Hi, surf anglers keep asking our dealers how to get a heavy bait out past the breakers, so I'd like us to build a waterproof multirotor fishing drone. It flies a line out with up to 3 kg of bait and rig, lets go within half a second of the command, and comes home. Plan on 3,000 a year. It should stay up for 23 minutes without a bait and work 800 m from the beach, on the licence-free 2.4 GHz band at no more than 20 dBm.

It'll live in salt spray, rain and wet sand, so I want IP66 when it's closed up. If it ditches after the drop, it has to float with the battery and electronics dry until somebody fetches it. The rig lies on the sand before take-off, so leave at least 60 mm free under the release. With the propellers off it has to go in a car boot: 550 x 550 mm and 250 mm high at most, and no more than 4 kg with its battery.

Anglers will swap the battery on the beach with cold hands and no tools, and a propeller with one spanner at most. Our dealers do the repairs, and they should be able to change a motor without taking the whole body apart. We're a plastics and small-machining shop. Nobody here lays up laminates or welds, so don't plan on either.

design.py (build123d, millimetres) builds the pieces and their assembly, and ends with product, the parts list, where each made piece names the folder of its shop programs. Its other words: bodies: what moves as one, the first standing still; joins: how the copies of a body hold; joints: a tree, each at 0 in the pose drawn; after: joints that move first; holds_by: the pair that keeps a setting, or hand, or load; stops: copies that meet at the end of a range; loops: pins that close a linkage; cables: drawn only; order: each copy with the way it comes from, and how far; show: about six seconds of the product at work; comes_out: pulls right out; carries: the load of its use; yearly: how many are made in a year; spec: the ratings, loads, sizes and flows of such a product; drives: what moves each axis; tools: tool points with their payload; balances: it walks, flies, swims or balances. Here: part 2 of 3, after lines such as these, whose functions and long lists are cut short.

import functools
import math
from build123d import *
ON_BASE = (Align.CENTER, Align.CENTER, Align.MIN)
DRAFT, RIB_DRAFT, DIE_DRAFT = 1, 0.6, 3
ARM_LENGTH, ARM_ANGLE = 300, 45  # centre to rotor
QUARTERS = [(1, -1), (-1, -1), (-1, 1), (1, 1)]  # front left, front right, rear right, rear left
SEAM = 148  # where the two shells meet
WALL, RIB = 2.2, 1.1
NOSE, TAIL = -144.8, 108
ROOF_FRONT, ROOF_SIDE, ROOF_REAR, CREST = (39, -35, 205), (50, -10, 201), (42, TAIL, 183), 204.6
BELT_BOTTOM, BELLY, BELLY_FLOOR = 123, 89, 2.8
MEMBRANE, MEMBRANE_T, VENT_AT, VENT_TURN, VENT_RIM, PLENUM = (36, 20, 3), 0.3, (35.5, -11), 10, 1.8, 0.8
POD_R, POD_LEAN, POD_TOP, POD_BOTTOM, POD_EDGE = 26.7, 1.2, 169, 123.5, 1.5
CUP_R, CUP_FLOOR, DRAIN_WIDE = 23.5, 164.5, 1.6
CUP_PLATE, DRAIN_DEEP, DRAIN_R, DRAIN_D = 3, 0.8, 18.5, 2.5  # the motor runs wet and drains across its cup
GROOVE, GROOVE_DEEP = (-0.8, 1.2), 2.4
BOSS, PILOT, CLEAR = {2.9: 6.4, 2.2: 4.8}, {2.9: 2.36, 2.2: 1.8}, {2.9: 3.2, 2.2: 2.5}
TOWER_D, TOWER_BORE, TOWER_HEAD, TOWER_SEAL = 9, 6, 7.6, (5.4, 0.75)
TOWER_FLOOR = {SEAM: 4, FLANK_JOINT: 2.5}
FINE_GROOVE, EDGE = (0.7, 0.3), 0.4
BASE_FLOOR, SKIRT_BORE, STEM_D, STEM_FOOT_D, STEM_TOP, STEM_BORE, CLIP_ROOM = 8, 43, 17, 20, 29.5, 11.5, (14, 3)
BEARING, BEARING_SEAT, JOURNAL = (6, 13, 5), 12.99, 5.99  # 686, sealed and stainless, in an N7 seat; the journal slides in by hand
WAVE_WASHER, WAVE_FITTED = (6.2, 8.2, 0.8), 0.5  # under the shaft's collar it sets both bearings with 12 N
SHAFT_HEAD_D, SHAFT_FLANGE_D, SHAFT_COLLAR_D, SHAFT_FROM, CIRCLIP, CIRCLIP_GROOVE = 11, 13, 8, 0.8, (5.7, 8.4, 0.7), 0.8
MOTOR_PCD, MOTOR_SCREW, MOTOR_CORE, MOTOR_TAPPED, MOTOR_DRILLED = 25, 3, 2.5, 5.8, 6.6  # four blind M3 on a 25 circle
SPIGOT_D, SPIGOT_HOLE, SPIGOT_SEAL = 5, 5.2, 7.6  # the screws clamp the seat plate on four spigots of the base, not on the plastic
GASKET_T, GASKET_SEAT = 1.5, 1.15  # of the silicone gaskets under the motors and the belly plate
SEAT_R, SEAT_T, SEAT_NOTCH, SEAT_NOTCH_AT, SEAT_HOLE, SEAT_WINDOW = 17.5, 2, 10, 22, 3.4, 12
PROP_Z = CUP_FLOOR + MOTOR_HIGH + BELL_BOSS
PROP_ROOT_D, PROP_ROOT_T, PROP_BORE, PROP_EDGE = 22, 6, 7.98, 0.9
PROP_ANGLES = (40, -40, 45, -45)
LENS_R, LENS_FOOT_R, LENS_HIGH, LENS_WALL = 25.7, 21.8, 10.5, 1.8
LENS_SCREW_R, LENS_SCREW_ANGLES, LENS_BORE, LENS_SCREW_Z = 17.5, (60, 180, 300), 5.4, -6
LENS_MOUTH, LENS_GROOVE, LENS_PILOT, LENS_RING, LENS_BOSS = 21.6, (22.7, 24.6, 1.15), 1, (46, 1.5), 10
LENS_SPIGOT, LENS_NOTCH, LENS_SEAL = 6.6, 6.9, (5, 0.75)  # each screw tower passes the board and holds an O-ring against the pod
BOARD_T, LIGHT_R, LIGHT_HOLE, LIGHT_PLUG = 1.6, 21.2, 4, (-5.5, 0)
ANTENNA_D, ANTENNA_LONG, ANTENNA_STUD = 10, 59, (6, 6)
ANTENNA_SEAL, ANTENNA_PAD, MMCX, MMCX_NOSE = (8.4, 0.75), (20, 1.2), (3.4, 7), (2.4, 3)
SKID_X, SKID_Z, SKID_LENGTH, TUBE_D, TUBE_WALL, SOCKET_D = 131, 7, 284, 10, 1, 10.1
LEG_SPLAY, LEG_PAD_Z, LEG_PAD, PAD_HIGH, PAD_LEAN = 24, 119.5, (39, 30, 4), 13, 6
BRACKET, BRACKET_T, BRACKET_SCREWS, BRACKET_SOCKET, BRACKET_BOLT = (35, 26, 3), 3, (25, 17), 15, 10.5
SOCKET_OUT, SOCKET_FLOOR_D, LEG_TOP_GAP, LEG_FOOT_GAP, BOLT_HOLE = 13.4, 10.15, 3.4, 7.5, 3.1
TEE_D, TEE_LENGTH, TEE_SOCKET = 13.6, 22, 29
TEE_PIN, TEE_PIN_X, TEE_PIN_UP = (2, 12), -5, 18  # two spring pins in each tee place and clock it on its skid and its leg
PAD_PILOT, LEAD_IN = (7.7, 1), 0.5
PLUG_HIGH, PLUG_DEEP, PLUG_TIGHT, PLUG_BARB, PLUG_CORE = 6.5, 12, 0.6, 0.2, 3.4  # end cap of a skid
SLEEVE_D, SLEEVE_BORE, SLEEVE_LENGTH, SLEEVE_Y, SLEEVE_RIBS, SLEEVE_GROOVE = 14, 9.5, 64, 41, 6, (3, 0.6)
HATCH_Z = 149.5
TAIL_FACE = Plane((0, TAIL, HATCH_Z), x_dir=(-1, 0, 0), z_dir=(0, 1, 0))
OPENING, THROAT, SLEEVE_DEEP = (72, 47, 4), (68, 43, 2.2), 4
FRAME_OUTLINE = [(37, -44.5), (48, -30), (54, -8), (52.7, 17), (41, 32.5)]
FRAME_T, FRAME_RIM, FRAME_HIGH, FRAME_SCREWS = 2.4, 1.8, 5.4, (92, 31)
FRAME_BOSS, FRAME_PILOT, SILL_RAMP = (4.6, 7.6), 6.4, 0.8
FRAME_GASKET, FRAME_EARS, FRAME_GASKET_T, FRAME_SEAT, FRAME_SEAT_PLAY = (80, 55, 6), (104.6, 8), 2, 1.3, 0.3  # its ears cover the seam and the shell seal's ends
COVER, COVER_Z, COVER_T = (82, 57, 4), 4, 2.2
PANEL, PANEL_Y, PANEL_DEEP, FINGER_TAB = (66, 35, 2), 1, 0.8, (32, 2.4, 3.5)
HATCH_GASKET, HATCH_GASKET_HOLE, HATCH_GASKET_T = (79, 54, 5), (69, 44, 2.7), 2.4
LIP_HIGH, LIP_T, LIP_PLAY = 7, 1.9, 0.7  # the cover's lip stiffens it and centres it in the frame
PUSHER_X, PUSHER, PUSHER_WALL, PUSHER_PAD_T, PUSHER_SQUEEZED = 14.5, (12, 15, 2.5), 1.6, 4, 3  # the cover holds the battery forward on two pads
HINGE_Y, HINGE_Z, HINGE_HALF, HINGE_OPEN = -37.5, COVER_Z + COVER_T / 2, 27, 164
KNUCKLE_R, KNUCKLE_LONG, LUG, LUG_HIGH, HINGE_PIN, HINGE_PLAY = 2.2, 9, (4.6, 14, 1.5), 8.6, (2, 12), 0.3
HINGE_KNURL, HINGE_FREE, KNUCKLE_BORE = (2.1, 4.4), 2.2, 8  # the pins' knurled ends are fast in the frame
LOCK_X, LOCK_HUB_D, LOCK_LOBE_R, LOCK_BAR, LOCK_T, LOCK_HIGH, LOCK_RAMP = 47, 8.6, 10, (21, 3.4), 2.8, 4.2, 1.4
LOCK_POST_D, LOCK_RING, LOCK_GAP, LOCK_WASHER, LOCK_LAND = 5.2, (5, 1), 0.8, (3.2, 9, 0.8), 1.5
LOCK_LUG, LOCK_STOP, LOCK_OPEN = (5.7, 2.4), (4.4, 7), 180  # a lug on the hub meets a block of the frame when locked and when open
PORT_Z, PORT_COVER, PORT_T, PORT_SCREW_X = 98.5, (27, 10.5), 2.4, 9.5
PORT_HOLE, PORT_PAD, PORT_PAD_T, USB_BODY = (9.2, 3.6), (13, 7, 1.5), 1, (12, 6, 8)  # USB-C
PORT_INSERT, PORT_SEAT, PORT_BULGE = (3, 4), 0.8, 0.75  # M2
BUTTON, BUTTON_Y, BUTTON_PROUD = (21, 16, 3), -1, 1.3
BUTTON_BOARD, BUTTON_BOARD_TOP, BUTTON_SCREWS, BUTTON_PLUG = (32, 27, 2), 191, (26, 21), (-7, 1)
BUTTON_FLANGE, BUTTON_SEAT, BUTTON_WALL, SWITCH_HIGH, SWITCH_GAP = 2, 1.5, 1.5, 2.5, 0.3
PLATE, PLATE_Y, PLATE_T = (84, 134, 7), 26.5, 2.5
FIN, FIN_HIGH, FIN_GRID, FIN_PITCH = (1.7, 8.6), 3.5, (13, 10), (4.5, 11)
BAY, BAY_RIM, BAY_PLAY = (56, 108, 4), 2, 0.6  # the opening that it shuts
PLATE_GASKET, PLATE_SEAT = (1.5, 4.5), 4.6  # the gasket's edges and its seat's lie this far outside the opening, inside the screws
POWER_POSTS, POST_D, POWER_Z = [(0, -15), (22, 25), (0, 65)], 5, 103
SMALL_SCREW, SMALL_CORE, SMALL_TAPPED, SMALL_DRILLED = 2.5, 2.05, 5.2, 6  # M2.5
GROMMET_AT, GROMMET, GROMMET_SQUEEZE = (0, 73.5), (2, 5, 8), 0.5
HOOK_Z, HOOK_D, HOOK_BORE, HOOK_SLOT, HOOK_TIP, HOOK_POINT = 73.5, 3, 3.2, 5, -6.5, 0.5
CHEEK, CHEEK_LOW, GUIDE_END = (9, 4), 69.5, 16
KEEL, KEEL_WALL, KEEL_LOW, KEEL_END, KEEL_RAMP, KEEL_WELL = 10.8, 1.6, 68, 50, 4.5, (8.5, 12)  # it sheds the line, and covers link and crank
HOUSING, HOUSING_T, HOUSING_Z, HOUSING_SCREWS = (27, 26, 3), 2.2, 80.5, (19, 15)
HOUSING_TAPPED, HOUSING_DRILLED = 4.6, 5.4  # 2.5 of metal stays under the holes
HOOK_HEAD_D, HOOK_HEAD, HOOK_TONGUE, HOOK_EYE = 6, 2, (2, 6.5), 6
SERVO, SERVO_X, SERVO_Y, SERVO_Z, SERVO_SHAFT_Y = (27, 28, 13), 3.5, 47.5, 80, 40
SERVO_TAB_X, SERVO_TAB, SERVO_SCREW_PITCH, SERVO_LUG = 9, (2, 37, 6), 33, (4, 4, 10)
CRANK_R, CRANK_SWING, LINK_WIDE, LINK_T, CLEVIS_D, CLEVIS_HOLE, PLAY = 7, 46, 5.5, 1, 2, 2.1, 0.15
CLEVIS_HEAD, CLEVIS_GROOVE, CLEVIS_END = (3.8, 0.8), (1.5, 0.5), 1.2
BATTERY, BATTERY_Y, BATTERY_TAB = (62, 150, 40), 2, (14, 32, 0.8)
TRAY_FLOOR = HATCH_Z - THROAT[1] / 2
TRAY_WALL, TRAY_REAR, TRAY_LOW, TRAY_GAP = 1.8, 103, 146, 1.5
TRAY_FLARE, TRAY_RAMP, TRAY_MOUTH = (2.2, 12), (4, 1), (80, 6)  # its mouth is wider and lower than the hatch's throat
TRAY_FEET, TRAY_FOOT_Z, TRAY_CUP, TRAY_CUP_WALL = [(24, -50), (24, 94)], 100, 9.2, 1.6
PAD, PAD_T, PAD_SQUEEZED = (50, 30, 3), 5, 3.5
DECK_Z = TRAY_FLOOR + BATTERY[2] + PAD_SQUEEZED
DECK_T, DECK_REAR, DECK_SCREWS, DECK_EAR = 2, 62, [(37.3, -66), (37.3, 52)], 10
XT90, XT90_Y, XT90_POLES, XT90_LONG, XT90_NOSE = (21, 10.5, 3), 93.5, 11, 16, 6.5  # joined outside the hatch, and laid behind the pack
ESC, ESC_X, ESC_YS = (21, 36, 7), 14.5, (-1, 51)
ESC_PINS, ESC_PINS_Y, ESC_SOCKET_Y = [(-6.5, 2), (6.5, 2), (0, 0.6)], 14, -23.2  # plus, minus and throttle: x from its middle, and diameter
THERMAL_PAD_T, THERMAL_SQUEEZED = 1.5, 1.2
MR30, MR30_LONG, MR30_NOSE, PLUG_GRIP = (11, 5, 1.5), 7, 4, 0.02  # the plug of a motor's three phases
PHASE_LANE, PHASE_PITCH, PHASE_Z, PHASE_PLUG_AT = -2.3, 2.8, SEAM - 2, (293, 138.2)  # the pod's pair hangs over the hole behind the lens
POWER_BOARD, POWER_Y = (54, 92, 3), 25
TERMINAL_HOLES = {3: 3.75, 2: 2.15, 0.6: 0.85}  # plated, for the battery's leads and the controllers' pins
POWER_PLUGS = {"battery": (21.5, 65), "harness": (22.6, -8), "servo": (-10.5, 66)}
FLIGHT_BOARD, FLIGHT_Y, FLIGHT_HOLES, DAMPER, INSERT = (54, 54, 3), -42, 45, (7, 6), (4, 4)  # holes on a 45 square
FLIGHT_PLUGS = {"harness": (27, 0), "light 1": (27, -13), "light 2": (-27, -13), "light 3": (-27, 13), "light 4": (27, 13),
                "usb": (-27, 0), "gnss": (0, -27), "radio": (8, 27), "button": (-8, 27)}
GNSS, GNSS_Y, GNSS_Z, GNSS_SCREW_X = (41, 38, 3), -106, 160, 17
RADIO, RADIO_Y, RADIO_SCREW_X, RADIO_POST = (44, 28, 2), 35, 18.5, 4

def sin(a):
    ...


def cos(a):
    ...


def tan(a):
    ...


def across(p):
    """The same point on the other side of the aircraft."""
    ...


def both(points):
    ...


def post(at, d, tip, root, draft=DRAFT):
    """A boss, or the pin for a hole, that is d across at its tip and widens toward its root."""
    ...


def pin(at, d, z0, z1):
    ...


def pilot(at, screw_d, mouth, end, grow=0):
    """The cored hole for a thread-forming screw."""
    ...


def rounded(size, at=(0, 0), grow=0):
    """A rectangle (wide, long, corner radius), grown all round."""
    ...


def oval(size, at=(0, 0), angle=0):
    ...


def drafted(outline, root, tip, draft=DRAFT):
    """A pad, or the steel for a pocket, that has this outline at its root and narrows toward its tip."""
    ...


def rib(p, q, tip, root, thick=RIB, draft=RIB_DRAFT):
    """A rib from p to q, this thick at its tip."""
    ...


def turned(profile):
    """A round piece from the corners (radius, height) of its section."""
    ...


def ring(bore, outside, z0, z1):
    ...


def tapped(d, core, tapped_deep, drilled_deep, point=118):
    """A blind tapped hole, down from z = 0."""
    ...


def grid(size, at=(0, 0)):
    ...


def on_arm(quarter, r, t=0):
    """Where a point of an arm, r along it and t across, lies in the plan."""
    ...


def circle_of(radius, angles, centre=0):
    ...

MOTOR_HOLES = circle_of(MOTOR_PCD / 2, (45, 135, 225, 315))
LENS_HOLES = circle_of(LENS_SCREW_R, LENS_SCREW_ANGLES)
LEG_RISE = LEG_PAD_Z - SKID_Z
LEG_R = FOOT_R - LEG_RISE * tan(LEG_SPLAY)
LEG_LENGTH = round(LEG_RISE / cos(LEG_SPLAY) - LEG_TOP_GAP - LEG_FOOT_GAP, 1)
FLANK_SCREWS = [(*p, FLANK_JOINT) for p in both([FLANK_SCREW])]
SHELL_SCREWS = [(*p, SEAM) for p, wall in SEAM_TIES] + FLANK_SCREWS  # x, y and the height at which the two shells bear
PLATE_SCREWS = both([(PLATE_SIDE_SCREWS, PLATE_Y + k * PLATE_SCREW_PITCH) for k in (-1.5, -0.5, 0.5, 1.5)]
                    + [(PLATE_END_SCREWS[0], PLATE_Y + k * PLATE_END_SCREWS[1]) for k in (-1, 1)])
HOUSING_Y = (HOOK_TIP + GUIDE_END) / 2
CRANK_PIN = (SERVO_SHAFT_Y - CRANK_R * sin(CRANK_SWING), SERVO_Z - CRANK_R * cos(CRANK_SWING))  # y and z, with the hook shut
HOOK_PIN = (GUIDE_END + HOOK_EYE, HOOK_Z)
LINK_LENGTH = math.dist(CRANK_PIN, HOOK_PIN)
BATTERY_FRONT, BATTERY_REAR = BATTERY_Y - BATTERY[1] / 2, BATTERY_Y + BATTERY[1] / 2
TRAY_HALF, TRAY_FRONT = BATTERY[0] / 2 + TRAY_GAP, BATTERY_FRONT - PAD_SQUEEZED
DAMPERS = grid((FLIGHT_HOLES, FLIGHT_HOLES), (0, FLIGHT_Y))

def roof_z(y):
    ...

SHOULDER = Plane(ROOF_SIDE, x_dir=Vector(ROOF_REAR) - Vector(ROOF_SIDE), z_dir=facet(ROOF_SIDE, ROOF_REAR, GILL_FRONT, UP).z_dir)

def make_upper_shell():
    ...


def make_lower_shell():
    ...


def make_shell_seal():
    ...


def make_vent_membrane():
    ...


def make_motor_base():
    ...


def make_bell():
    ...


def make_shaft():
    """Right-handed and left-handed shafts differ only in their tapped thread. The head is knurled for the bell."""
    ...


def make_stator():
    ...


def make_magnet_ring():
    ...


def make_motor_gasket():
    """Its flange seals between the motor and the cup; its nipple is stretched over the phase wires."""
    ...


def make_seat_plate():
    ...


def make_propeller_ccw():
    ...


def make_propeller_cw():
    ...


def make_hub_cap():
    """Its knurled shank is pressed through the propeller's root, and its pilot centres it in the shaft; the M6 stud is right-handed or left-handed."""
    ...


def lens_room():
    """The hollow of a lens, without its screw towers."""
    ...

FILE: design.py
def make_rear_lens():
    board = -LENS_PILOT - BOARD_T
    with BuildPart() as lens:
        with BuildSketch(Plane.XZ):
            with BuildLine():
                Polyline((LENS_FOOT_R, -LENS_HIGH), (0, -LENS_HIGH), (0, 0), (LENS_R, 0))
                RadiusArc((LENS_R, 0), (LENS_FOOT_R, -LENS_HIGH), 18)
            make_face()
        revolve(axis=Axis.Z)
        add([lens_room(), ring(2 * LENS_GROOVE[0], 2 * LENS_GROOVE[1], -LENS_GROOVE[2], 1)], mode=Mode.SUBTRACT)
        towers = [drafted(oval((9.6, 8.2), p, a), 1 - LENS_HIGH, board) for p, a in zip(circle_of(LENS_SCREW_R + 0.5, LENS_SCREW_ANGLES), LENS_SCREW_ANGLES)]
        add(towers + [pin(p, LENS_SPIGOT, board, -LENS_PILOT) for p in LENS_HOLES])
        for p in LENS_HOLES:
            add([post(p, LENS_BORE, LENS_SCREW_Z, -LENS_HIGH - 1, RIB_DRAFT), pin(p, CLEAR[2.2], -LENS_HIGH, 0), pin(p, LENS_SEAL[0], -LENS_PILOT - LENS_SEAL[1], 0)], mode=Mode.SUBTRACT)
    return lens.part


def make_front_lens():
    with BuildPart() as lens:
        add(make_rear_lens())
        add(post((0, 0), ANTENNA_PAD[0], LENS_WALL + ANTENNA_PAD[1] - LENS_HIGH, LENS_WALL - LENS_HIGH, 45))
        Hole(ANTENNA_STUD[0] / 2 + 0.1)
        add(pin((0, 0), ANTENNA_SEAL[0], -LENS_HIGH, ANTENNA_SEAL[1] - LENS_HIGH), mode=Mode.SUBTRACT)
    return lens.part


def make_light_board():
    with BuildPart() as board:
        with BuildSketch():
            Circle(LIGHT_R)
            Circle(LIGHT_HOLE / 2, mode=Mode.SUBTRACT)
            with PolarLocations(LIGHT_R, len(LENS_HOLES), LENS_SCREW_ANGLES[0]):
                SlotCenterToCenter(2 * (LIGHT_R - LENS_SCREW_R), LENS_NOTCH, mode=Mode.SUBTRACT)
        extrude(amount=BOARD_T)
    return board.part


def make_antenna():
    with BuildPart() as antenna:
        add(pin((0, 0), ANTENNA_D, -ANTENNA_LONG, 0))
        fillet(antenna.edges().sort_by(Axis.Z)[0], ANTENNA_D / 2 - 1)
        add(pin((0, 0), ANTENNA_STUD[0], 0, ANTENNA_STUD[1]))
        add(pin((0, 0), MMCX_NOSE[0], ANTENNA_STUD[1] - MMCX_NOSE[1], ANTENNA_STUD[1]), mode=Mode.SUBTRACT)  # its jack
    return antenna.part


def make_antenna_plug():
    with BuildPart() as plug:
        add([pin((0, 0), MMCX[0], 0, MMCX[1]), pin((0, 0), MMCX_NOSE[0] + 2 * PLUG_GRIP, -MMCX_NOSE[1], 0)])
    return plug.part


# Landing gear

BRACKET_PAD = Plane.XY.rotated((0, LEG_SPLAY, 0))  # the face under the arm, seen from the leg's axis


def moulded_leg_bracket():
    """Built along its leg, which leaves it downward."""
    with BuildPart() as bracket:
        with BuildSketch(BRACKET_PAD):
            RectangleRounded(*BRACKET)
        with BuildSketch(BRACKET_PAD.offset(-BRACKET_T).shift_origin((0, 0, -BRACKET_T / cos(LEG_SPLAY)))):
            RectangleRounded(*(v - 0.4 for v in BRACKET))
        loft()
        add(post((0, 0), SOCKET_OUT, -BRACKET_SOCKET - LEG_TOP_GAP, 5))
        split(bisect_by=BRACKET_PAD, keep=Keep.BOTTOM)
        add([post((0, 0), SOCKET_FLOOR_D, -LEG_TOP_GAP, -2 * BRACKET_SOCKET, RIB_DRAFT), post((0, 0), TUBE_D - 2 * TUBE_WALL, 5, -LEG_TOP_GAP - 1)], mode=Mode.SUBTRACT)
        add(post((0, 0), SOCKET_FLOOR_D, LEAD_IN + 0.2 - BRACKET_SOCKET - LEG_TOP_GAP, -BRACKET_SOCKET - LEG_TOP_GAP, 45), mode=Mode.SUBTRACT)
    return bracket.part


def make_leg_bracket():
    with BuildPart() as bracket:
        add(moulded_leg_bracket())
        add([BRACKET_PAD * pin(p, CLEAR[2.9], -BRACKET_T - 0.5, 1) for p in grid(BRACKET_SCREWS)], mode=Mode.SUBTRACT)
        with Locations(Plane.XZ * Pos(0, -LEG_TOP_GAP - BRACKET_BOLT)):
            Cylinder(BOLT_HOLE / 2, 2 * SOCKET_OUT, mode=Mode.SUBTRACT)
    return bracket.part


TEE_LEAN = math.degrees(math.asin(sin(LEG_SPLAY) * sin(ARM_ANGLE)))  # of the leg toward the skid's middle
TEE_LEG = Plane(origin=(0, 0, 0), x_dir=(0, 0, 1), z_dir=(-sin(TEE_LEAN), cos(TEE_LEAN), 0))
TEE_PINS = [(TEE_PIN_X, 0), (-TEE_PIN_UP * sin(TEE_LEAN), TEE_PIN_UP * cos(TEE_LEAN))]
SKID_ROLL = math.degrees(math.atan(tan(LEG_SPLAY) * cos(ARM_ANGLE)))  # of a side's two legs
FOOT_TURN = math.degrees(math.atan(cos(LEG_SPLAY) * tan(ARM_ANGLE)))  # of a tee's pin about the leg, either way
FOOT_HOLE_Z, SKID_HOLES = TEE_PIN_UP + LEG_TOP_GAP - LEG_RISE / cos(LEG_SPLAY), (SKID_X + TEE_PIN_X, -SKID_X - TEE_PIN_X)


def make_leg():
    with BuildPart() as leg:
        add(ring(TUBE_D - 2 * TUBE_WALL, TUBE_D, -LEG_LENGTH, 0))
        with Locations(Plane.XZ * Pos(0, -BRACKET_BOLT)):
            Cylinder(BOLT_HOLE / 2, 2 * TUBE_D, mode=Mode.SUBTRACT)
        with Locations(*[Pos(0, 0, FOOT_HOLE_Z) * Rot(0, 0, a) * Rot(0, 90, 0) for a in (FOOT_TURN, -FOOT_TURN)]):  # one for each hand
            Cylinder(TEE_PIN[0] / 2, 2 * TUBE_D, mode=Mode.SUBTRACT)
    return leg.part


def make_skid():
    with BuildPart() as skid:
        add(ring(TUBE_D - 2 * TUBE_WALL, TUBE_D, -SKID_LENGTH / 2, SKID_LENGTH / 2))
        with Locations(*[Plane.YZ * Pos(0, z) for z in SKID_HOLES]):
            Cylinder(TEE_PIN[0] / 2, 2 * TUBE_D, mode=Mode.SUBTRACT)
    return skid.part


def tee_socket(past=0):
    with BuildPart() as socket:
        add([post((0, 0), SOCKET_FLOOR_D, LEG_FOOT_GAP, TEE_SOCKET + past, RIB_DRAFT), post((0, 0), SOCKET_FLOOR_D, TEE_SOCKET - LEAD_IN - 0.2, TEE_SOCKET, 45)])
    return TEE_LEG * socket.part


def moulded_skid_tee():
    """The skid runs along x."""
    with BuildPart() as tee:
        add([Plane.YZ * pin((0, 0), TEE_D, -TEE_LENGTH / 2, TEE_LENGTH / 2), TEE_LEG * pin((0, 0), SOCKET_OUT - 0.4, 0, TEE_SOCKET)])
        add(tee_socket(), mode=Mode.SUBTRACT)
    return tee.part


def make_skid_tee():
    with BuildPart() as tee:
        add(moulded_skid_tee())
        add(Plane.YZ * pin((0, 0), SOCKET_D, -TEE_LENGTH, TEE_LENGTH), mode=Mode.SUBTRACT)
        with Locations(*TEE_PINS):
            Cylinder(TEE_PIN[0] / 2, 2 * TEE_D, mode=Mode.SUBTRACT)
    return tee.part


def make_end_cap():
    plug, core = (TUBE_D + PLUG_TIGHT) / 2 - TUBE_WALL, PLUG_CORE / 2
    barbs = [(r, -PLUG_DEEP * share) for share in (0.5, 0.2) for r in (plug + PLUG_BARB, plug)]
    with BuildPart() as cap:
        with BuildSketch(Plane.XZ):
            with BuildLine():
                Polyline((0, PLUG_HIGH), (0, PLUG_HIGH - 3), (core, PLUG_HIGH - 3), (core + 0.3, -PLUG_DEEP), (plug - 0.8, -PLUG_DEEP), (plug, 1.5 - PLUG_DEEP),
                         *barbs, (plug, 0), (PLUG_HIGH, 0))
                RadiusArc((PLUG_HIGH, 0), (0, PLUG_HIGH), -PLUG_HIGH)
            make_face()
        revolve(axis=Axis.Z)
    return cap.part


def make_skid_sleeve():
    (wide, deep), pitch = SLEEVE_GROOVE, SLEEVE_LENGTH / SLEEVE_RIBS
    with BuildPart() as sleeve:
        add(ring(SLEEVE_BORE, SLEEVE_D, -SLEEVE_LENGTH / 2, SLEEVE_LENGTH / 2))
        chamfer([e for e in sleeve.edges().filter_by(GeomType.CIRCLE) if e.radius > TUBE_D / 2], deep)
        with Locations(*[(0, 0, k * pitch - SLEEVE_LENGTH / 2) for k in range(1, SLEEVE_RIBS)]):
            Torus(SLEEVE_D / 2 + wide ** 2 / (8 * deep) - deep / 2, wide ** 2 / (8 * deep) + deep / 2, mode=Mode.SUBTRACT)
    return sleeve.part


# Hatch, service port and power button

def frame_outline(inset=0):
    with BuildSketch() as outline:
        Polygon(*FRAME_OUTLINE, *map(across, FRAME_OUTLINE[::-1]), align=None)
        fillet(outline.vertices(), 7)
        if inset:
            offset(amount=-inset)
    return outline.face()


LUG_X = HINGE_HALF + HINGE_PLAY + LUG[0] / 2
LOCK_TOP = COVER_Z + COVER_T + LOCK_HIGH
PUSHER_TIP = BATTERY_REAR + PUSHER_SQUEEZED - TAIL
HINGE_LINE = Plane((0, HINGE_Y, HINGE_Z), x_dir=(0, 1, 0), z_dir=(1, 0, 0))


def throat():
    return drafted(rounded(THROAT, grow=0.1), FRAME_T, -SLEEVE_DEEP - 1)


def frame_gasket_outline(grow=0):
    with BuildSketch() as outline:
        RectangleRounded(*FRAME_GASKET)
        with Locations((0, SEAM - HATCH_Z)):
            Rectangle(*FRAME_EARS)
        fillet([v for v in outline.vertices() if abs(v.Y) < FRAME_EARS[1]], 1.5)
        if grow:
            offset(amount=grow)
    return outline.face()


def moulded_hatch_frame():
    with BuildPart() as frame:
        add(drafted(frame_outline(), 0, FRAME_HIGH))
        extrude(frame_gasket_outline(FRAME_SEAT_PLAY), amount=FRAME_SEAT, dir=(0, 0, 1), mode=Mode.SUBTRACT)
        add(drafted(rounded(OPENING, grow=-0.15), FRAME_SEAT, -SLEEVE_DEEP))
        add(drafted(frame_outline(FRAME_RIM - 0.1), FRAME_HIGH + 1, FRAME_T), mode=Mode.SUBTRACT)
        with Locations(*both([(LUG_X + LUG[0] / 2 + 10, HINGE_Y, FRAME_HIGH)])):  # lets the hinge pins in
            Box(20, 4, 2 * (FRAME_HIGH - HINGE_Z + HINGE_PIN[0] / 2 + 0.5), mode=Mode.SUBTRACT)
        add([drafted(rounded(LUG, p), FRAME_T, LUG_HIGH) for p in both([(LUG_X, HINGE_Y + 0.6)])])
        add([post(p, LOCK_POST_D, LOCK_TOP, FRAME_T, RIB_DRAFT) for p in both([(LOCK_X, 0)])])
        near, far = LOCK_X + LOCK_LUG[1] / 2, FRAME_OUTLINE[3][0]
        with BuildSketch(Plane.XY.offset(FRAME_T)), Locations(*grid((near + far, sum(LOCK_STOP)))):
            Rectangle(far - near, LOCK_STOP[1] - LOCK_STOP[0])
        extrude(amount=FRAME_HIGH - FRAME_T)
        add([throat(), drafted(rounded(THROAT, grow=SILL_RAMP), -SLEEVE_DEEP, 2 * SILL_RAMP - SLEEVE_DEEP, 30), *(pin(p, CLEAR[2.2], 0, FRAME_T) for p in grid(FRAME_SCREWS)),
             *(pilot(p, 2.9, LOCK_TOP, FRAME_T) for p in both([(LOCK_X, 0)]))], mode=Mode.SUBTRACT)
    return frame.part


def make_hatch_frame():
    with BuildPart() as frame:
        add(moulded_hatch_frame())
        add(HINGE_LINE * pin((0, 0), HINGE_PIN[0], -LOCK_X, LOCK_X), mode=Mode.SUBTRACT)
    return frame.part


def moulded_hatch_cover():
    face, tongue = COVER_Z + COVER_T, -COVER[1] / 2 - HINGE_Y
    with BuildPart() as cover:
        with BuildSketch(Plane.XY.offset(COVER_Z)):
            RectangleRounded(*COVER)
            with Locations((0, HINGE_Y + tongue / 2)):
                Rectangle(2 * HINGE_HALF, tongue)
        extrude(amount=COVER_T)
        add([HINGE_LINE * pin((0, 0), 2 * KNUCKLE_R, s * HINGE_HALF, s * (HINGE_HALF - KNUCKLE_LONG)) for s in (1, -1)])
        add(drafted(rounded((*FINGER_TAB[:2], 1), (0, (COVER[1] - FINGER_TAB[1]) / 2 - 0.1)), face, face + FINGER_TAB[2], 4))
        add(drafted(rounded(THROAT, grow=-LIP_PLAY), COVER_Z, COVER_Z - LIP_HIGH, 3))
        hollow = [v - 2 * (LIP_PLAY + LIP_T) for v in THROAT[:2]]
        add([drafted(rounded((*hollow, 1)), COVER_Z - LIP_HIGH, COVER_Z), drafted(rounded(PANEL, (0, PANEL_Y), 0.8), face, face - PANEL_DEEP, 45)], mode=Mode.SUBTRACT)
        for p in both([(PUSHER_X, 0)]):
            add(drafted(rounded(PUSHER, p, (COVER_Z - PUSHER_TIP) * tan(RIB_DRAFT)), COVER_Z, PUSHER_TIP, RIB_DRAFT))
            add(drafted(rounded(PUSHER, p, -PUSHER_WALL), PUSHER_TIP, COVER_Z, RIB_DRAFT), mode=Mode.SUBTRACT)
    return cover.part


def make_hatch_cover():
    with BuildPart() as cover:
        add(moulded_hatch_cover())
        add([HINGE_LINE * pin((0, 0), HINGE_FREE, s * HINGE_HALF, s * (HINGE_HALF - KNUCKLE_BORE)) for s in (1, -1)], mode=Mode.SUBTRACT)
    return cover.part


def make_hatch_gasket():
    """Closed-cell EPDM sponge, which the twist locks squeeze by a third with about 75 N."""
    with BuildPart() as gasket:
        with BuildSketch():
            RectangleRounded(*HATCH_GASKET)
            RectangleRounded(*HATCH_GASKET_HOLE, mode=Mode.SUBTRACT)
        extrude(amount=HATCH_GASKET_T)
    return gasket.part


def make_frame_gasket():
    """The same sponge, squeezed by a third in its seat when the frame is screwed to the closed hull."""
    with BuildPart() as gasket:
        with BuildSketch():
            add(frame_gasket_outline())
            RectangleRounded(*OPENING, mode=Mode.SUBTRACT)
        extrude(amount=FRAME_GASKET_T)
    return gasket.part


def make_hatch_pad():
    return sheet_piece(PUSHER, PUSHER_PAD_T)


def make_twist_lock():
    """Its lobe lies toward -x, on the cover at z = 0. The underside rises to both ends, so that it draws the cover in as it turns."""
    end, foot = LOCK_BAR[0] / 2, FRAME_T + LOCK_GAP - COVER_Z - COVER_T
    with BuildPart() as lock:
        with BuildSketch():
            Circle(LOCK_LOBE_R)
            split(bisect_by=Plane.YZ, keep=Keep.BOTTOM)
            SlotOverall(*LOCK_BAR, rotation=90)
        extrude(amount=LOCK_T)
        with BuildSketch(Plane.YZ):
            Polygon((LOCK_LAND, 0), (end, 0), (end, LOCK_RAMP), align=None)
            mirror(about=Plane.YZ)
        extrude(amount=end, both=True, mode=Mode.SUBTRACT)
        add([drafted(oval(LOCK_BAR, angle=90), LOCK_T, LOCK_HIGH, 15), pin((0, 0), LOCK_HUB_D, LOCK_RAMP, LOCK_HIGH),
             post((0, 0), LOCK_HUB_D - 0.2, foot, LOCK_RAMP, 1.5)])
        add(drafted(rounded((LOCK_LUG[1], LOCK_LUG[0], 0.4), (0, LOCK_LUG[0] / 2)), LOCK_RAMP, foot, 0))
        Hole(LOCK_POST_D / 2 + 0.2)
    return lock.part


def make_port_cover():
    with BuildPart() as cover:
        add(drafted(oval(PORT_COVER), 0, PORT_T, 12))
        add(drafted(rounded(PORT_PAD, grow=PORT_BULGE), 0, PORT_SEAT, 0), mode=Mode.SUBTRACT)
        with Locations(*both([(PORT_SCREW_X, 0)])):
            Hole(CLEAR[2.2] / 2)
    return cover.part


def sheet_piece(size, thick, holes=(), hole_d=0):
    """A flat piece with round corners: a board, pad or gasket."""
    with BuildPart() as piece:
        with BuildSketch():
            RectangleRounded(*size)
            if holes:
                with Locations(*holes):
                    Circle(hole_d / 2, mode=Mode.SUBTRACT)
        extrude(amount=thick)
    return piece.part


def make_port_pad():
    return sheet_piece(PORT_PAD, PORT_PAD_T)


BUTTON_TOP = Plane((0, 0, roof_z(BUTTON_Y) - BUTTON_BOARD_TOP + BUTTON_PROUD), z_dir=(0, roof_z(0) - roof_z(1), 1))


def button_room():
    with BuildPart() as room:
        add(drafted(rounded(BUTTON, grow=-BUTTON_WALL), 0, 12))
        split(bisect_by=BUTTON_TOP.offset(-2), keep=Keep.BOTTOM)
        add(post((0, 0), 4, SWITCH_HIGH + SWITCH_GAP, 12, 3), mode=Mode.SUBTRACT)
    return room.part

def make_power_button():
    """It stands on its board; its top follows the roof."""
    with BuildPart() as button:
        add(drafted(rounded(BUTTON), 0, CREST - BUTTON_BOARD_TOP))
        split(bisect_by=BUTTON_TOP, keep=Keep.BOTTOM)
        chamfer(button.faces().sort_by(Axis.Z)[-1].edges(), 0.7)
        add(drafted(rounded(BUTTON, grow=2), 0, BUTTON_FLANGE, 0))
        add(button_room(), mode=Mode.SUBTRACT)
    return button.part


def make_button_board():
    return sheet_piece(BUTTON_BOARD, BOARD_T, grid(BUTTON_SCREWS), CLEAR[2.2])


# Belly plate and bait release

HOUSING_HOLES = grid(HOUSING_SCREWS, (0, HOUSING_Y))
SERVO_LUG_X = SERVO_TAB_X + SERVO_TAB[0]
SERVO_HOLES = [SERVO_Y + s * SERVO_SCREW_PITCH / 2 for s in (1, -1)]


def fin_places():
    """The grid of fins, less the clearing for the release and its lead."""
    places = [((i - (FIN_GRID[0] - 1) / 2) * FIN_PITCH[0], PLATE_Y + (j - (FIN_GRID[1] - 1) / 2) * FIN_PITCH[1]) for i in range(FIN_GRID[0]) for j in range(FIN_GRID[1])]
    housing = lambda x, y: abs(x) < HOUSING[0] / 2 + 2 and abs(y - HOUSING_Y) < (HOUSING[1] + FIN[1]) / 2
    servo = lambda x, y: x > -FIN_PITCH[0] - 1 and abs(y - SERVO_Y) < SERVO_TAB[1] / 2 + FIN[1] / 2 + 1
    lead = lambda x, y: abs(x - GROMMET_AT[0]) < GROMMET[2] and y > SERVO_Y
    return [p for p in places if not (housing(*p) or servo(*p) or lead(*p))]


def cast_belly_plate():
    low, post_top, lug_low = -PLATE_T, POWER_Z - BELLY, -PLATE_T - SERVO_LUG[2]
    with BuildPart() as plate:
        add(drafted(rounded(PLATE, (0, PLATE_Y)), 0, low, DIE_DRAFT))
        add([drafted(rounded(BAY, (0, PLATE_Y), -BAY_PLAY), 0, BAY_RIM, DIE_DRAFT)])
        add(drafted(rounded(BAY, (0, PLATE_Y), -BAY_PLAY - 1.8), BAY_RIM, 0, 2 * DIE_DRAFT), mode=Mode.SUBTRACT)
        fin = drafted(oval(FIN[::-1], angle=90), low, low - FIN_HIGH, DIE_DRAFT)
        add([fin.translate(p) for p in fin_places()])
        add([post(p, POST_D, post_top, 0, DIE_DRAFT / 2) for p in both(POWER_POSTS)] + [post(p, POST_D, HOUSING_Z - BELLY, low, DIE_DRAFT) for p in HOUSING_HOLES])
        add([drafted(rounded((SERVO_LUG[0], SERVO_LUG[1] + 0.6, 0.8), (SERVO_LUG_X + SERVO_LUG[0] / 2 - 0.1, y)), low, lug_low, DIE_DRAFT / 2) for y in SERVO_HOLES])
        add([pin(p, CLEAR[2.9], low, 0) for p in PLATE_SCREWS] + [pin(GROMMET_AT, GROMMET[1], low, 0)], mode=Mode.SUBTRACT)
    return plate.part


def make_belly_plate():
    hole, shallow = (tapped(SMALL_SCREW, SMALL_CORE, *deep) for deep in ((SMALL_TAPPED, SMALL_DRILLED), (HOUSING_TAPPED, HOUSING_DRILLED)))
    with BuildPart() as plate:
        add(cast_belly_plate())
        add([hole.translate((*p, POWER_Z - BELLY)) for p in both(POWER_POSTS)] + [shallow.rotate(Axis.X, 180).translate((*p, HOUSING_Z - BELLY)) for p in HOUSING_HOLES], mode=Mode.SUBTRACT)
        add([Plane.YZ * pin((y, SERVO_Z - BELLY), 2, SERVO_LUG_X - 1, SERVO_LUG_X + SERVO_LUG[0]) for y in SERVO_HOLES], mode=Mode.SUBTRACT)  # M2
    return plate.part


def make_plate_gasket():
    with BuildPart() as gasket:
        with BuildSketch():
            add(rounded(BAY, (0, PLATE_Y), PLATE_GASKET[1]))
            add(rounded(BAY, (0, PLATE_Y), PLATE_GASKET[0]), mode=Mode.SUBTRACT)
        extrude(amount=GASKET_T)
    return gasket.part


def release_hollows():
    """The channel for the pin's head, the link and the crank, open above and behind, and the well between the pin's two bearings."""
    wide, floor = KEEL - 2 * KEEL_WALL, KEEL_LOW + KEEL_WALL - HOUSING_Z
    spans = [(GUIDE_END - PLAY, KEEL_END + 5), KEEL_WELL]
    return [drafted(rounded((wide, b - a, 0.8), (0, (a + b) / 2)), 0, floor, RIB_DRAFT) for a, b in spans]


def servo_room():
    """The keel's left wall passes under the servo."""
    front, under = SERVO_Y - SERVO[1] / 2 - 0.5, SERVO_Z - SERVO[2] / 2 - 0.3 - HOUSING_Z
    return drafted(rounded((KEEL, SERVO[1], 0.5), (KEEL / 2, front + SERVO[1] / 2)), 0, under, RIB_DRAFT)


def moulded_release_housing():
    """A cheek and a keel with the line's slot between them; z = 0 on the plate's bosses. Below the pin the keel's face slopes aft, so that a ring slides off."""
    under, low, front = -HOUSING_T, KEEL_LOW - HOUSING_Z, HOOK_SLOT / 2
    with BuildPart() as housing:
        add(drafted(rounded((KEEL, KEEL_END - front, 1.2), (0, (KEEL_END + front) / 2)), 0, low, RIB_DRAFT))
        split(bisect_by=Plane((0, front, low + KEEL_RAMP), z_dir=(0, -1, -1)), keep=Keep.BOTTOM)
        add(drafted(rounded((*CHEEK, 1.2), (0, -front - CHEEK[1] / 2)), under, CHEEK_LOW - HOUSING_Z))
        fillet([e for f in housing.faces().filter_by(Plane.XY) if f.center().Z < HOOK_Z - HOUSING_Z for e in f.edges().filter_by(Axis.Y)], 0.9)
        add(drafted(rounded(HOUSING, (0, HOUSING_Y)), 0, under, 0))
        add([*release_hollows(), servo_room()], mode=Mode.SUBTRACT)
        add(pin((0, sum(KEEL_WELL) / 2 + 0.5), KEEL_WALL, low, 0), mode=Mode.SUBTRACT)  # a drain
        with Locations(*HOUSING_HOLES):
            Hole(SMALL_SCREW / 2 + 0.15)
    return housing.part


def make_release_housing():
    with BuildPart() as housing:
        add(moulded_release_housing())
        with Locations(Plane.XZ * Pos(0, HOOK_Z - HOUSING_Z)):
            Cylinder(HOOK_BORE / 2, 4 * GUIDE_END, mode=Mode.SUBTRACT)
    return housing.part


HOOK_LENGTH = GUIDE_END - HOOK_TIP


def make_release_pin():
    """The pin points down from its head at z = 0; the head's tongue takes the link."""
    top = HOOK_HEAD + HOOK_TONGUE[1]
    with BuildPart() as hook:
        with BuildSketch(Plane.XZ):
            Polygon((0, -HOOK_LENGTH), (HOOK_D / 2 - HOOK_POINT, -HOOK_LENGTH), (HOOK_D / 2, HOOK_POINT - HOOK_LENGTH), (HOOK_D / 2, 0), (HOOK_HEAD_D / 2, 0), (HOOK_HEAD_D / 2, top), (0, top), align=None)
        revolve(axis=Axis.Z)
        with Locations(*both([((HOOK_TONGUE[0] + HOOK_HEAD_D) / 2, 0, HOOK_HEAD)])):
            Box(HOOK_HEAD_D, 2 * HOOK_HEAD_D, top, align=ON_BASE, mode=Mode.SUBTRACT)
        with Locations(Plane.YZ * Pos(0, HOOK_EYE)):
            Cylinder(CLEVIS_HOLE / 2, HOOK_HEAD_D, mode=Mode.SUBTRACT)
    return hook.part


def make_link():
    with BuildPart() as link:
        with BuildSketch():
            SlotCenterToCenter(LINK_LENGTH, LINK_WIDE)
            with PolarLocations(LINK_LENGTH / 2, 2):
                Circle(CLEVIS_HOLE / 2, mode=Mode.SUBTRACT)
        extrude(amount=LINK_T)
    return link.part


CLEVIS_GRIP = LINK_T + HOOK_TONGUE[0] + 2 * PLAY


def make_clevis_pin():  # grooved for a DIN 6799 clip
    r, (head_d, head), (groove_d, groove), tip = CLEVIS_D / 2, CLEVIS_HEAD, CLEVIS_GROOVE, CLEVIS_GRIP + CLEVIS_END
    with BuildPart() as clevis:
        add(turned([(0, -head), (head_d / 2, -head), (head_d / 2, 0), (r, 0), (r, tip - EDGE / 2), (r - EDGE / 2, tip), (0, tip)]))
        add(ring(groove_d, head_d, CLEVIS_GRIP, CLEVIS_GRIP + groove), mode=Mode.SUBTRACT)
    return clevis.part


def make_servo():
    """It lies on its side; the origin is where its shaft leaves the case, toward -x."""
    middle = SERVO_Y - SERVO_SHAFT_Y
    with BuildPart() as servo:
        with Locations((SERVO[0] / 2, middle, 0)):
            Box(*SERVO)
        fillet(servo.edges().filter_by(Axis.X), 1)
        with Locations((SERVO_TAB_X - SERVO_X + SERVO_TAB[0] / 2, middle, 0)):
            Box(*SERVO_TAB)
        add([Plane.YZ * pin((y - SERVO_SHAFT_Y, 0), 2.2, 0, SERVO[0]) for y in SERVO_HOLES] + [Plane.YZ * pin((0, 0), 4.9, 0, 6)], mode=Mode.SUBTRACT)
    return servo.part


def make_servo_horn():
    """The servo's output shaft with its horn, along z; the crank points along x."""
    half = HOOK_TONGUE[0] / 2
    with BuildPart() as horn:
        with BuildSketch():
            SlotCenterPoint((CRANK_R / 2, 0), (CRANK_R, 0), LINK_WIDE)
            with Locations((CRANK_R, 0)):
                Circle(CLEVIS_HOLE / 2, mode=Mode.SUBTRACT)
        extrude(amount=half, both=True)
        add([pin((0, 0), 7, -half, SERVO_X - 0.3), pin((0, 0), 4.8, 0, SERVO_X + 6), pin((0, 0), 3.8, -half - 1.3, 0)])
    return horn.part


# Battery bay and electronics

def tray_body(inset=0):
    """The tray as a solid; inset gives its hollow, open at the top and behind."""
    bottom, top, rear = TRAY_FLOOR - TRAY_WALL + inset, DECK_Z + inset, TRAY_REAR + inset
    out = TRAY_WALL - inset + (top - TRAY_FLOOR) * tan(RIB_DRAFT)
    half, (wider, long) = TRAY_HALF + out, TRAY_FLARE
    side = [(half, TRAY_FRONT - out), (half, TRAY_REAR - long), (half + wider * (long + inset) / long, rear)]
    with BuildSketch() as plan:
        Polygon(*side, *map(across, side[::-1]), align=None)
        fillet(plan.vertices().group_by(Axis.Y)[0], out + 0.7)
    return drafted(plan.face(), top, bottom, RIB_DRAFT)


def tray_cups(inset=0):
    return [post(p, TRAY_CUP - 2 * inset, TRAY_FOOT_Z + inset, TRAY_FLOOR + 2 * inset - 1) for p in both(TRAY_FEET)]


def make_battery_tray():
    """Its floor is closed, so that drips from the pack stay off the power board."""
    with BuildPart() as tray:
        add([tray_body(), *tray_cups()])
        add([drafted(oval((BOSS[2.9] + 2.4, BOSS[2.9]), (x - math.copysign(1.2, x), y)), DECK_Z, DECK_Z - DECK_EAR) for x, y in both(DECK_SCREWS)])
        add([tray_body(TRAY_WALL), *tray_cups(TRAY_CUP_WALL)], mode=Mode.SUBTRACT)
        (first, last), (mouth, high) = (y for x, y in DECK_SCREWS), TRAY_MOUTH
        with BuildSketch(Plane.YZ):  # the walls are low between the ears and at the mouth
            Polygon((first + 10, DECK_Z), (first + 20, TRAY_LOW), (last - 20, TRAY_LOW), (last - 10, DECK_Z), align=None)
            Polygon((DECK_REAR, DECK_Z), (mouth, TRAY_FLOOR + high), (TRAY_REAR + 2, TRAY_FLOOR + high), (TRAY_REAR + 2, DECK_Z), align=None)
        extrude(amount=2 * TRAY_HALF, both=True, mode=Mode.SUBTRACT)
        with BuildSketch(Plane.YZ):
            Polygon((TRAY_REAR - TRAY_RAMP[0], TRAY_FLOOR), (TRAY_REAR, TRAY_FLOOR - TRAY_RAMP[1]), (TRAY_REAR, TRAY_FLOOR), align=None)
        extrude(amount=TRAY_HALF + TRAY_FLARE[0] / 2, both=True, mode=Mode.SUBTRACT)
        add([pin(p, CLEAR[2.9], TRAY_FOOT_Z, TRAY_FLOOR) for p in both(TRAY_FEET)] + [pilot(p, 2.9, DECK_Z, DECK_Z - DECK_EAR + 1.2) for p in both(DECK_SCREWS)], mode=Mode.SUBTRACT)
    return tray.part


def make_deck():
    front, half = TRAY_FRONT - TRAY_WALL, TRAY_HALF + TRAY_WALL
    radio = both([(RADIO_SCREW_X, RADIO_Y)])
    with BuildPart() as deck:
        with BuildSketch():
            add(rounded((2 * half, DECK_REAR - front, 3), (0, (front + DECK_REAR) / 2)))
            with Locations(*[(0, y) for x, y in DECK_SCREWS]):
                SlotCenterToCenter(2 * DECK_SCREWS[0][0], 9)
            with Locations(*both(DECK_SCREWS)):
                Circle(CLEAR[2.9] / 2, mode=Mode.SUBTRACT)
            with Locations((0, RADIO_Y - 4)):
                RectangleRounded(26, 40, 4, mode=Mode.SUBTRACT)
        extrude(amount=DECK_T)
        add([post(p, 2 * INSERT[0], DECK_T + INSERT[1], DECK_T) for p in DAMPERS] + [post(p, BOSS[2.2], DECK_T + RADIO_POST, DECK_T) for p in radio]
            + [rib((x, front + 4), (x, DECK_REAR - 4), DECK_T + 3, DECK_T) for x in (half - 3, 3 - half)])
        add([post(p, INSERT[0] - 0.08, 0.9, DECK_T + INSERT[1], RIB_DRAFT) for p in DAMPERS] + [pin(p, PILOT[2.2], 0, DECK_T + RADIO_POST) for p in radio], mode=Mode.SUBTRACT)
    return deck.part


def make_foam_pad():
    return sheet_piece(PAD, PAD_T)


def make_flight_board():
    return sheet_piece(FLIGHT_BOARD, BOARD_T, grid((FLIGHT_HOLES, FLIGHT_HOLES)), 3.2)


BATTERY_TERMINALS = both([(POWER_PLUGS["battery"][0], POWER_PLUGS["battery"][1] - POWER_Y)])
ESC_Z, ESC_SOCKET_Z = BELLY + THERMAL_SQUEEZED, 4 + MR30_LONG
ESC_TERMINALS = [[(i * ESC_X - j * x, ESC_YS[j > 0] - j * ESC_PINS_Y - POWER_Y) for x, d in ESC_PINS] for i, j in QUARTERS]


def make_power_board():
    with BuildPart() as board:
        add(sheet_piece(POWER_BOARD, BOARD_T, [(x, y - POWER_Y) for x, y in both(POWER_POSTS)], SMALL_SCREW + 0.2))
        for places, (x, d) in [(BATTERY_TERMINALS, (0, 3)), *zip(zip(*ESC_TERMINALS), ESC_PINS)]:
            with Locations(*places):
                Hole(TERMINAL_HOLES[d] / 2)
    return board.part


def make_thermal_pad():
    return sheet_piece((*ESC[:2], 1.5), THERMAL_PAD_T)


def make_speed_controller():
    with BuildPart() as controller:
        for size, z in (((*ESC[:2], 1.2), 0), ((ESC[0] - 2, ESC[1] - 6, 1.2), 1.2), ((*ESC[:2], BOARD_T), 2.4), ((ESC[0], ESC[1] - 1, ESC[2] - 4), 4)):  # spreader, transistors, board, potted drivers
            with Locations((0, 0, z)):
                Box(*size, align=ON_BASE)
        with Locations((0, ESC_SOCKET_Y, 2.4)):  # the board runs on under the socket for the phases
            Box(ESC[0] - 6, MR30[1], BOARD_T, align=ON_BASE)
            Box(ESC[0] - 6, -ESC_SOCKET_Y, BOARD_T, align=(Align.CENTER, Align.MIN, Align.MIN))
        add(make_phase_socket().translate((0, ESC_SOCKET_Y, ESC_SOCKET_Z)))
        add([pin((x, ESC_PINS_Y), d, ESC[2], POWER_Z + BOARD_T + 1 - ESC_Z) for x, d in ESC_PINS])
    return controller.part


def make_phase_socket():
    with BuildPart() as socket:
        add(drafted(rounded(MR30), 0, -MR30_LONG, 0))
        add(drafted(rounded(MR30, grow=-1), 0, -MR30_NOSE, 0), mode=Mode.SUBTRACT)
    return socket.part


def make_phase_plug():
    with BuildPart() as plug:
        add([sheet_piece(MR30, MR30_LONG), drafted(rounded(MR30, grow=PLUG_GRIP - 1), 0, -MR30_NOSE, 0)])
    return plug.part


def make_battery():
    with BuildPart() as battery:
        Box(*BATTERY, align=ON_BASE)
        fillet(battery.edges().filter_by(Axis.Y), 3)
        split(bisect_by=Plane((0, -BATTERY[1] / 2, BATTERY[2] - 2), z_dir=(0, -1, 2)), keep=Keep.BOTTOM)  # its nose slides under the foam
        with Locations((0, BATTERY[1] / 2, BATTERY[2] / 2)):  # pull tab
            Box(*BATTERY_TAB, align=(Align.CENTER, Align.MIN, Align.CENTER))
    return battery.part


def make_battery_socket():
    with BuildPart() as socket:
        add(drafted(rounded(XT90), 0, -XT90_LONG, 0))
        add(drafted(rounded(XT90, grow=-1.2), 0, -XT90_NOSE, 0), mode=Mode.SUBTRACT)
    return socket.part


def make_battery_plug():
    with BuildPart() as plug:
        add([sheet_piece(XT90, XT90_LONG), drafted(rounded(XT90, grow=PLUG_GRIP - 1.2), 0, -XT90_NOSE, 0)])
    return plug.part


def make_gnss_module():
    with BuildPart() as module:
        add([sheet_piece(GNSS, BOARD_T, both([(GNSS_SCREW_X, 0)]), CLEAR[2.2]), sheet_piece((25, 25, 2), 4).translate((0, 0, BOARD_T))])  # board and ceramic patch
        add([sheet_piece((22, 20, 1), 2.5).translate((0, 0, -2.5)), sheet_piece((9, 4, 0.3), 3).translate((0, GNSS[1] / 2 - 2, -3))])  # shield and socket
    return module.part


def make_radio_module():
    with BuildPart() as module:
        add([sheet_piece(RADIO, BOARD_T, both([(RADIO_SCREW_X, 0)]), CLEAR[2.2]), sheet_piece((24, 17, 1), 2.5).translate((0, 2, BOARD_T))])  # board and shield
        add(sheet_piece((7, 4, 0.3), 3).translate((FLIGHT_PLUGS["radio"][0], 2 - RADIO[1] / 2, BOARD_T)))
        add([pin(p, 3, BOARD_T, BOARD_T + 2) for p in both([(RADIO[0] / 2 - 3, -9)])])  # U.FL sockets
    return module.part


def make_usb_socket():
    with BuildPart() as socket:
        add([drafted(rounded((*USB_BODY[:2], 1)), 0, -USB_BODY[2], 0), drafted(oval([v - 0.2 for v in PORT_HOLE]), 0, 2.5, 0)])
        add(drafted(oval((8.35, 2.55)), 2.5, -3.7, 0), mode=Mode.SUBTRACT)
    return socket.part


def make_damper():
    with BuildPart() as damper:
        add([pin((0, 0), DAMPER[0], 0, DAMPER[1]), pin((0, 0), 3, 0, -INSERT[1])])
        add(pin((0, 0), 3, 1.8, DAMPER[1]), mode=Mode.SUBTRACT)
    return damper.part


def make_grommet():
    bore, waist, rim = GROMMET[0] / 2, (GROMMET[1] + GROMMET_SQUEEZE) / 2, GROMMET[2] / 2
    return turned([(bore, 1.5), (rim, 1.5), (rim, 0), (waist, 0), (waist, -PLATE_T), (rim, -PLATE_T), (rim, -PLATE_T - 1.5), (bore, -PLATE_T - 1.5)])


# Standard parts

def screw(d, length, head_d, head, point, socket=False):
    """A pan head with its cross recess, or a cap head with its hexagon socket."""
    with BuildPart() as piece:
        add(turned([(0, -length), (max(d / 2 - point, 0.1 * d), -length), (d / 2, point - length), (d / 2, 0), (head_d / 2, 0), (head_d / 2, head), (0, head)]))
        fillet(piece.edges().filter_by(GeomType.CIRCLE).sort_by(Axis.Z)[-1], head * (0.1 if socket else 0.45))
        with BuildSketch(Plane.XY.offset(head)):
            if socket:
                RegularPolygon(0.42 * d, 6, major_radius=False)
            else:
                Rectangle(0.5 * head_d, 0.12 * head_d)
                Rectangle(0.12 * head_d, 0.5 * head_d)
        extrude(amount=-0.55 * head, mode=Mode.SUBTRACT)
    return piece.part


def tapping_screw(d, length):
    return screw(d, length, 1.9 * d, 0.83 * d, 0.8 * d)


def pan_screw(d, length):
    return screw(d, length, {2: 4, 2.5: 5, 3: 5.6}[d], 0.8 * d, 0.12 * d)


def cap_screw(d, length):
    return screw(d, length, 1.5 * d + 1, d, 0.12 * d, socket=True)


def nut(d, flats, high, collar=0):
    with BuildPart() as piece:
        with BuildSketch():
            RegularPolygon(flats / 2, 6, major_radius=False)
        extrude(amount=high)
        if collar:
            Cylinder(0.47 * flats, high + collar, align=ON_BASE)
        Hole(d / 2)
    return piece.part


def make_hinge_pin():
    with BuildPart() as piece:
        add([pin((0, 0), d, 0, length) for d, length in (HINGE_PIN, HINGE_KNURL)])
    return piece.part


def o_ring(bore, cord):
    with BuildPart() as piece:
        Torus((bore + cord) / 2, cord / 2)
    return piece.part


def clip(bore, outside, thick, mouth):
    with BuildPart() as piece:
        add(ring(bore, outside, 0, thick))
        Box(outside, mouth, 2 * thick, align=(Align.MIN, Align.CENTER, Align.CENTER), mode=Mode.SUBTRACT)
    return piece.part


# Where things stand

def arm_place(quarter, r, z):
    """A frame on an arm's line, with x pointing out along it."""
    return Location((*on_arm(quarter, r), z), (0, 0, math.degrees(math.atan2(quarter[1], quarter[0]))))


def leg_way(quarter):
    """Up along a leg."""
    return Vector(*on_arm(quarter, -sin(LEG_SPLAY)), cos(LEG_SPLAY))


FLIP = Rot(180, 0, 0)
CLOCKWISE, ANTICLOCKWISE, FRONT, REAR = (0, 2), (1, 3), (0, 1), (2, 3)
MOTORS = [arm_place(q, ARM_LENGTH, CUP_FLOOR) for q in QUARTERS]
PROPS = [Location((*on_arm(q, ARM_LENGTH), PROP_Z), (0, 0, a)) for q, a in zip(QUARTERS, PROP_ANGLES)]
LENSES = [arm_place(q, ARM_LENGTH, POD_BOTTOM) for q in QUARTERS]
LEG_PADS = [arm_place(q, LEG_R, LEG_PAD_Z) for q in QUARTERS]
LEGS = [pad * Rot(0, -LEG_SPLAY, 0) for pad in LEG_PADS]
BOLTS = [leg * Pos(0, 0, -LEG_TOP_GAP - BRACKET_BOLT) * Rot(90, 0, 0) for leg in LEGS]
TEES = [Location(Plane((q[0] * SKID_X, q[1] * SKID_X, SKID_Z), x_dir=(0, q[1], 0), z_dir=Vector(0, q[1], 0).cross(leg_way(q)))) for q in QUARTERS]
HATCH = Location(TAIL_FACE)
LOCKS = [HATCH * Rot(0, 0, a) * Pos(LOCK_X, 0, 0) for a in (180, 0)]
PORT = HATCH * Pos(0, PORT_Z - HATCH_Z)
BEARING_SEATS = (CLIP_ROOM[1], STEM_TOP - BEARING[2])
ESCS = [Location((i * ESC_X, ESC_YS[j > 0], ESC_Z), (0, 0, 90 + 90 * j)) for i, j in QUARTERS]
PHASE_PLUGS = [Location(Plane((*on_arm(q, PHASE_PLUG_AT[0]), PHASE_PLUG_AT[1]), x_dir=on_arm(q, 0, 1), z_dir=on_arm(q, 1))) for q in QUARTERS]
ESC_PLUGS = [p * Pos(0, ESC_SOCKET_Y, ESC_SOCKET_Z) for p in ESCS]
BATTERY_PLUG = Location(Plane((0, XT90_Y, TRAY_FLOOR + XT90[1] / 2), x_dir=(0, 1, 0), z_dir=(-1, 0, 0)))
VENT = SHOULDER * Pos(VENT_AT) * Rot(0, 0, VENT_TURN)
LINK_X = -HOOK_TONGUE[0] / 2 - PLAY - LINK_T
SOCKET_HALF = SOCKET_OUT / 2 + (BRACKET_SOCKET - BRACKET_BOLT) * tan(DRAFT)


def tail_thickness(z):
    return WALL + (SEAM - z) * tan(RIB_DRAFT)


def along_x(x, y, z):
    return Pos(x, y, z) * Rot(0, 90, 0)


if __name__ == "__main__":
    base, bell, shaft, stator, magnet_ring = make_motor_base(), make_bell(), make_shaft(), make_stator(), make_magnet_ring()
    inner_ring, outer_ring = ring(BEARING[0], 8.2, 0, BEARING[2]), ring(8.6, BEARING[1], 0, BEARING[2])
    motor_gasket, seat_plate, hub_cap, cw, ccw = make_motor_gasket(), make_seat_plate(), make_hub_cap(), make_propeller_cw(), make_propeller_ccw()
    front_lens, rear_lens, light_board, antenna = make_front_lens(), make_rear_lens(), make_light_board(), make_antenna()
    bracket, leg, skid, tee, end_cap, sleeve = make_leg_bracket(), make_leg(), make_skid(), make_skid_tee(), make_end_cap(), make_skid_sleeve()
    lock, clevis_pin, foam_pad, thermal_pad, controller, damper = make_twist_lock(), make_clevis_pin(), make_foam_pad(), make_thermal_pad(), make_speed_controller(), make_damper()
    large_screw, small_screw, lens_screw, motor_screw, leg_bolt = tapping_screw(2.9, 9.5), tapping_screw(2.2, 6.5), tapping_screw(2.2, 13), cap_screw(MOTOR_SCREW, 10), cap_screw(3, 20)
    m2_screw, m25_screw, m3_screw, leg_nut, antenna_nut = pan_screw(2, 6), pan_screw(SMALL_SCREW, 6), pan_screw(3, 5), nut(3, 5.5, 2.4, 1.6), nut(ANTENNA_STUD[0], 10, 3)
    tower_ring, lens_ring, lock_ring, circlip, e_clip = o_ring(3, 1), o_ring(*LENS_RING), o_ring(*LOCK_RING), clip(*CIRCLIP, 1), clip(1.5, 4, 0.4, 1.28)
    wave_washer, lock_washer, tee_pin = ring(*WAVE_WASHER[:2], 0, WAVE_WASHER[2]), ring(*LOCK_WASHER[:2], 0, LOCK_WASHER[2]), ring(0.6 * TEE_PIN[0], TEE_PIN[0], -TEE_PIN[1] / 2, TEE_PIN[1] / 2)
    insert, hinge_pin, membrane = ring(3, INSERT[0], -INSERT[1], 0), make_hinge_pin(), make_vent_membrane()
    antenna_ring, phase_plug, port_insert = o_ring(ANTENNA_STUD[0], 1), make_phase_plug(), ring(2, PORT_INSERT[0], -PORT_INSERT[1], 0)
    phase_socket, frame_screw, lock_screw, spigot_ring = make_phase_socket(), tapping_screw(2.2, 8), tapping_screw(2.9, 6.5), o_ring(SPIGOT_D, 1)
    antenna_plug, hatch_pad = make_antenna_plug(), make_hatch_pad()
    vent = Plane(Pos(0, 0, -(WALL + PLENUM) / SHOULDER.z_dir.Z) * VENT)
    vents = [Location(Plane(*frame)) for frame in zip(*(both([tuple(v)]) for v in (vent.origin, vent.x_dir, -vent.z_dir)))]
    link_way = Vector(0, *CRANK_PIN) - Vector(0, *HOOK_PIN)
    assembly = Compound(children=[
        Pos() * make_lower_shell(),  # Lower shell-1
        Pos() * make_upper_shell(),  # Upper shell-1
        Pos(0, 0, SEAM - GROOVE_DEEP) * make_shell_seal(),  # Shell seal-1
        *[Pos(x, y, z - TOWER_FLOOR[z]) * FLIP * large_screw for x, y, z in SHELL_SCREWS],  # Shell screw
        *[Pos(x, y, z - TOWER_SEAL[1] / 2) * tower_ring for x, y, z in FLANK_SCREWS],  # Tower O-ring
        *[vent * membrane for vent in vents],  # Vent membrane
        *[m * base for m in MOTORS],  # Motor base
        *[m * stator for m in MOTORS],  # Stator
        *[m * Pos(0, 0, z) * outer_ring for m in MOTORS for z in BEARING_SEATS],  # Bearing outer ring
        *[m * Pos(0, 0, z) * inner_ring for m in MOTORS for z in BEARING_SEATS],  # Bearing inner ring
        *[MOTORS[k] * shaft for k in CLOCKWISE],  # Left-hand shaft
        *[MOTORS[k] * shaft for k in ANTICLOCKWISE],  # Right-hand shaft
        *[m * bell for m in MOTORS],  # Bell
        *[m * magnet_ring for m in MOTORS],  # Magnet ring
        *[m * Pos(0, 0, CLIP_ROOM[1] - CIRCLIP[2]) * circlip for m in MOTORS],  # Circlip
        *[m * Pos(0, 0, STEM_TOP) * wave_washer for m in MOTORS],  # Wave washer
        *[m * Pos(0, 0, -GASKET_SEAT) * motor_gasket for m in MOTORS],  # Motor gasket
        *[m * Pos(*p, -TOWER_SEAL[1] / 2) * spigot_ring for m in MOTORS for p in MOTOR_HOLES],  # Motor O-ring
        *[m * Pos(0, 0, -CUP_PLATE - SEAT_T) * seat_plate for m in MOTORS],  # Seat plate
        *[m * Pos(*p, -CUP_PLATE - SEAT_T) * FLIP * motor_screw for m in MOTORS for p in MOTOR_HOLES],  # Motor screw
        *[PROPS[k] * cw for k in CLOCKWISE],  # Propeller CW
        *[PROPS[k] * ccw for k in ANTICLOCKWISE],  # Propeller CCW
        *[PROPS[k] * Pos(0, 0, PROP_ROOT_T) * hub_cap for k in CLOCKWISE],  # Left-hand hub cap
        *[PROPS[k] * Pos(0, 0, PROP_ROOT_T) * hub_cap for k in ANTICLOCKWISE],  # Right-hand hub cap
        *[LENSES[k] * front_lens for k in FRONT],  # Front lens
        *[LENSES[k] * rear_lens for k in REAR],  # Rear lens
        *[LENSES[k] * Pos(0, 0, -LENS_PILOT - BOARD_T) * light_board for k in FRONT],  # Red light board
        *[LENSES[k] * Pos(0, 0, -LENS_PILOT - BOARD_T) * light_board for k in REAR],  # Green light board
        *[p * Pos(0, 0, -LENS_GROOVE[2] / 2) * lens_ring for p in LENSES],  # Lens O-ring
        *[p * Pos(*h, -LENS_PILOT - LENS_SEAL[1] / 2) * tower_ring for p in LENSES for h in LENS_HOLES],  # Lens screw O-ring

        *[p * Pos(*h, LENS_SCREW_Z) * FLIP * lens_screw for p in LENSES for h in LENS_HOLES],  # Lens screw
        *[LENSES[k] * Pos(0, 0, -LENS_HIGH) * antenna for k in FRONT],  # Antenna
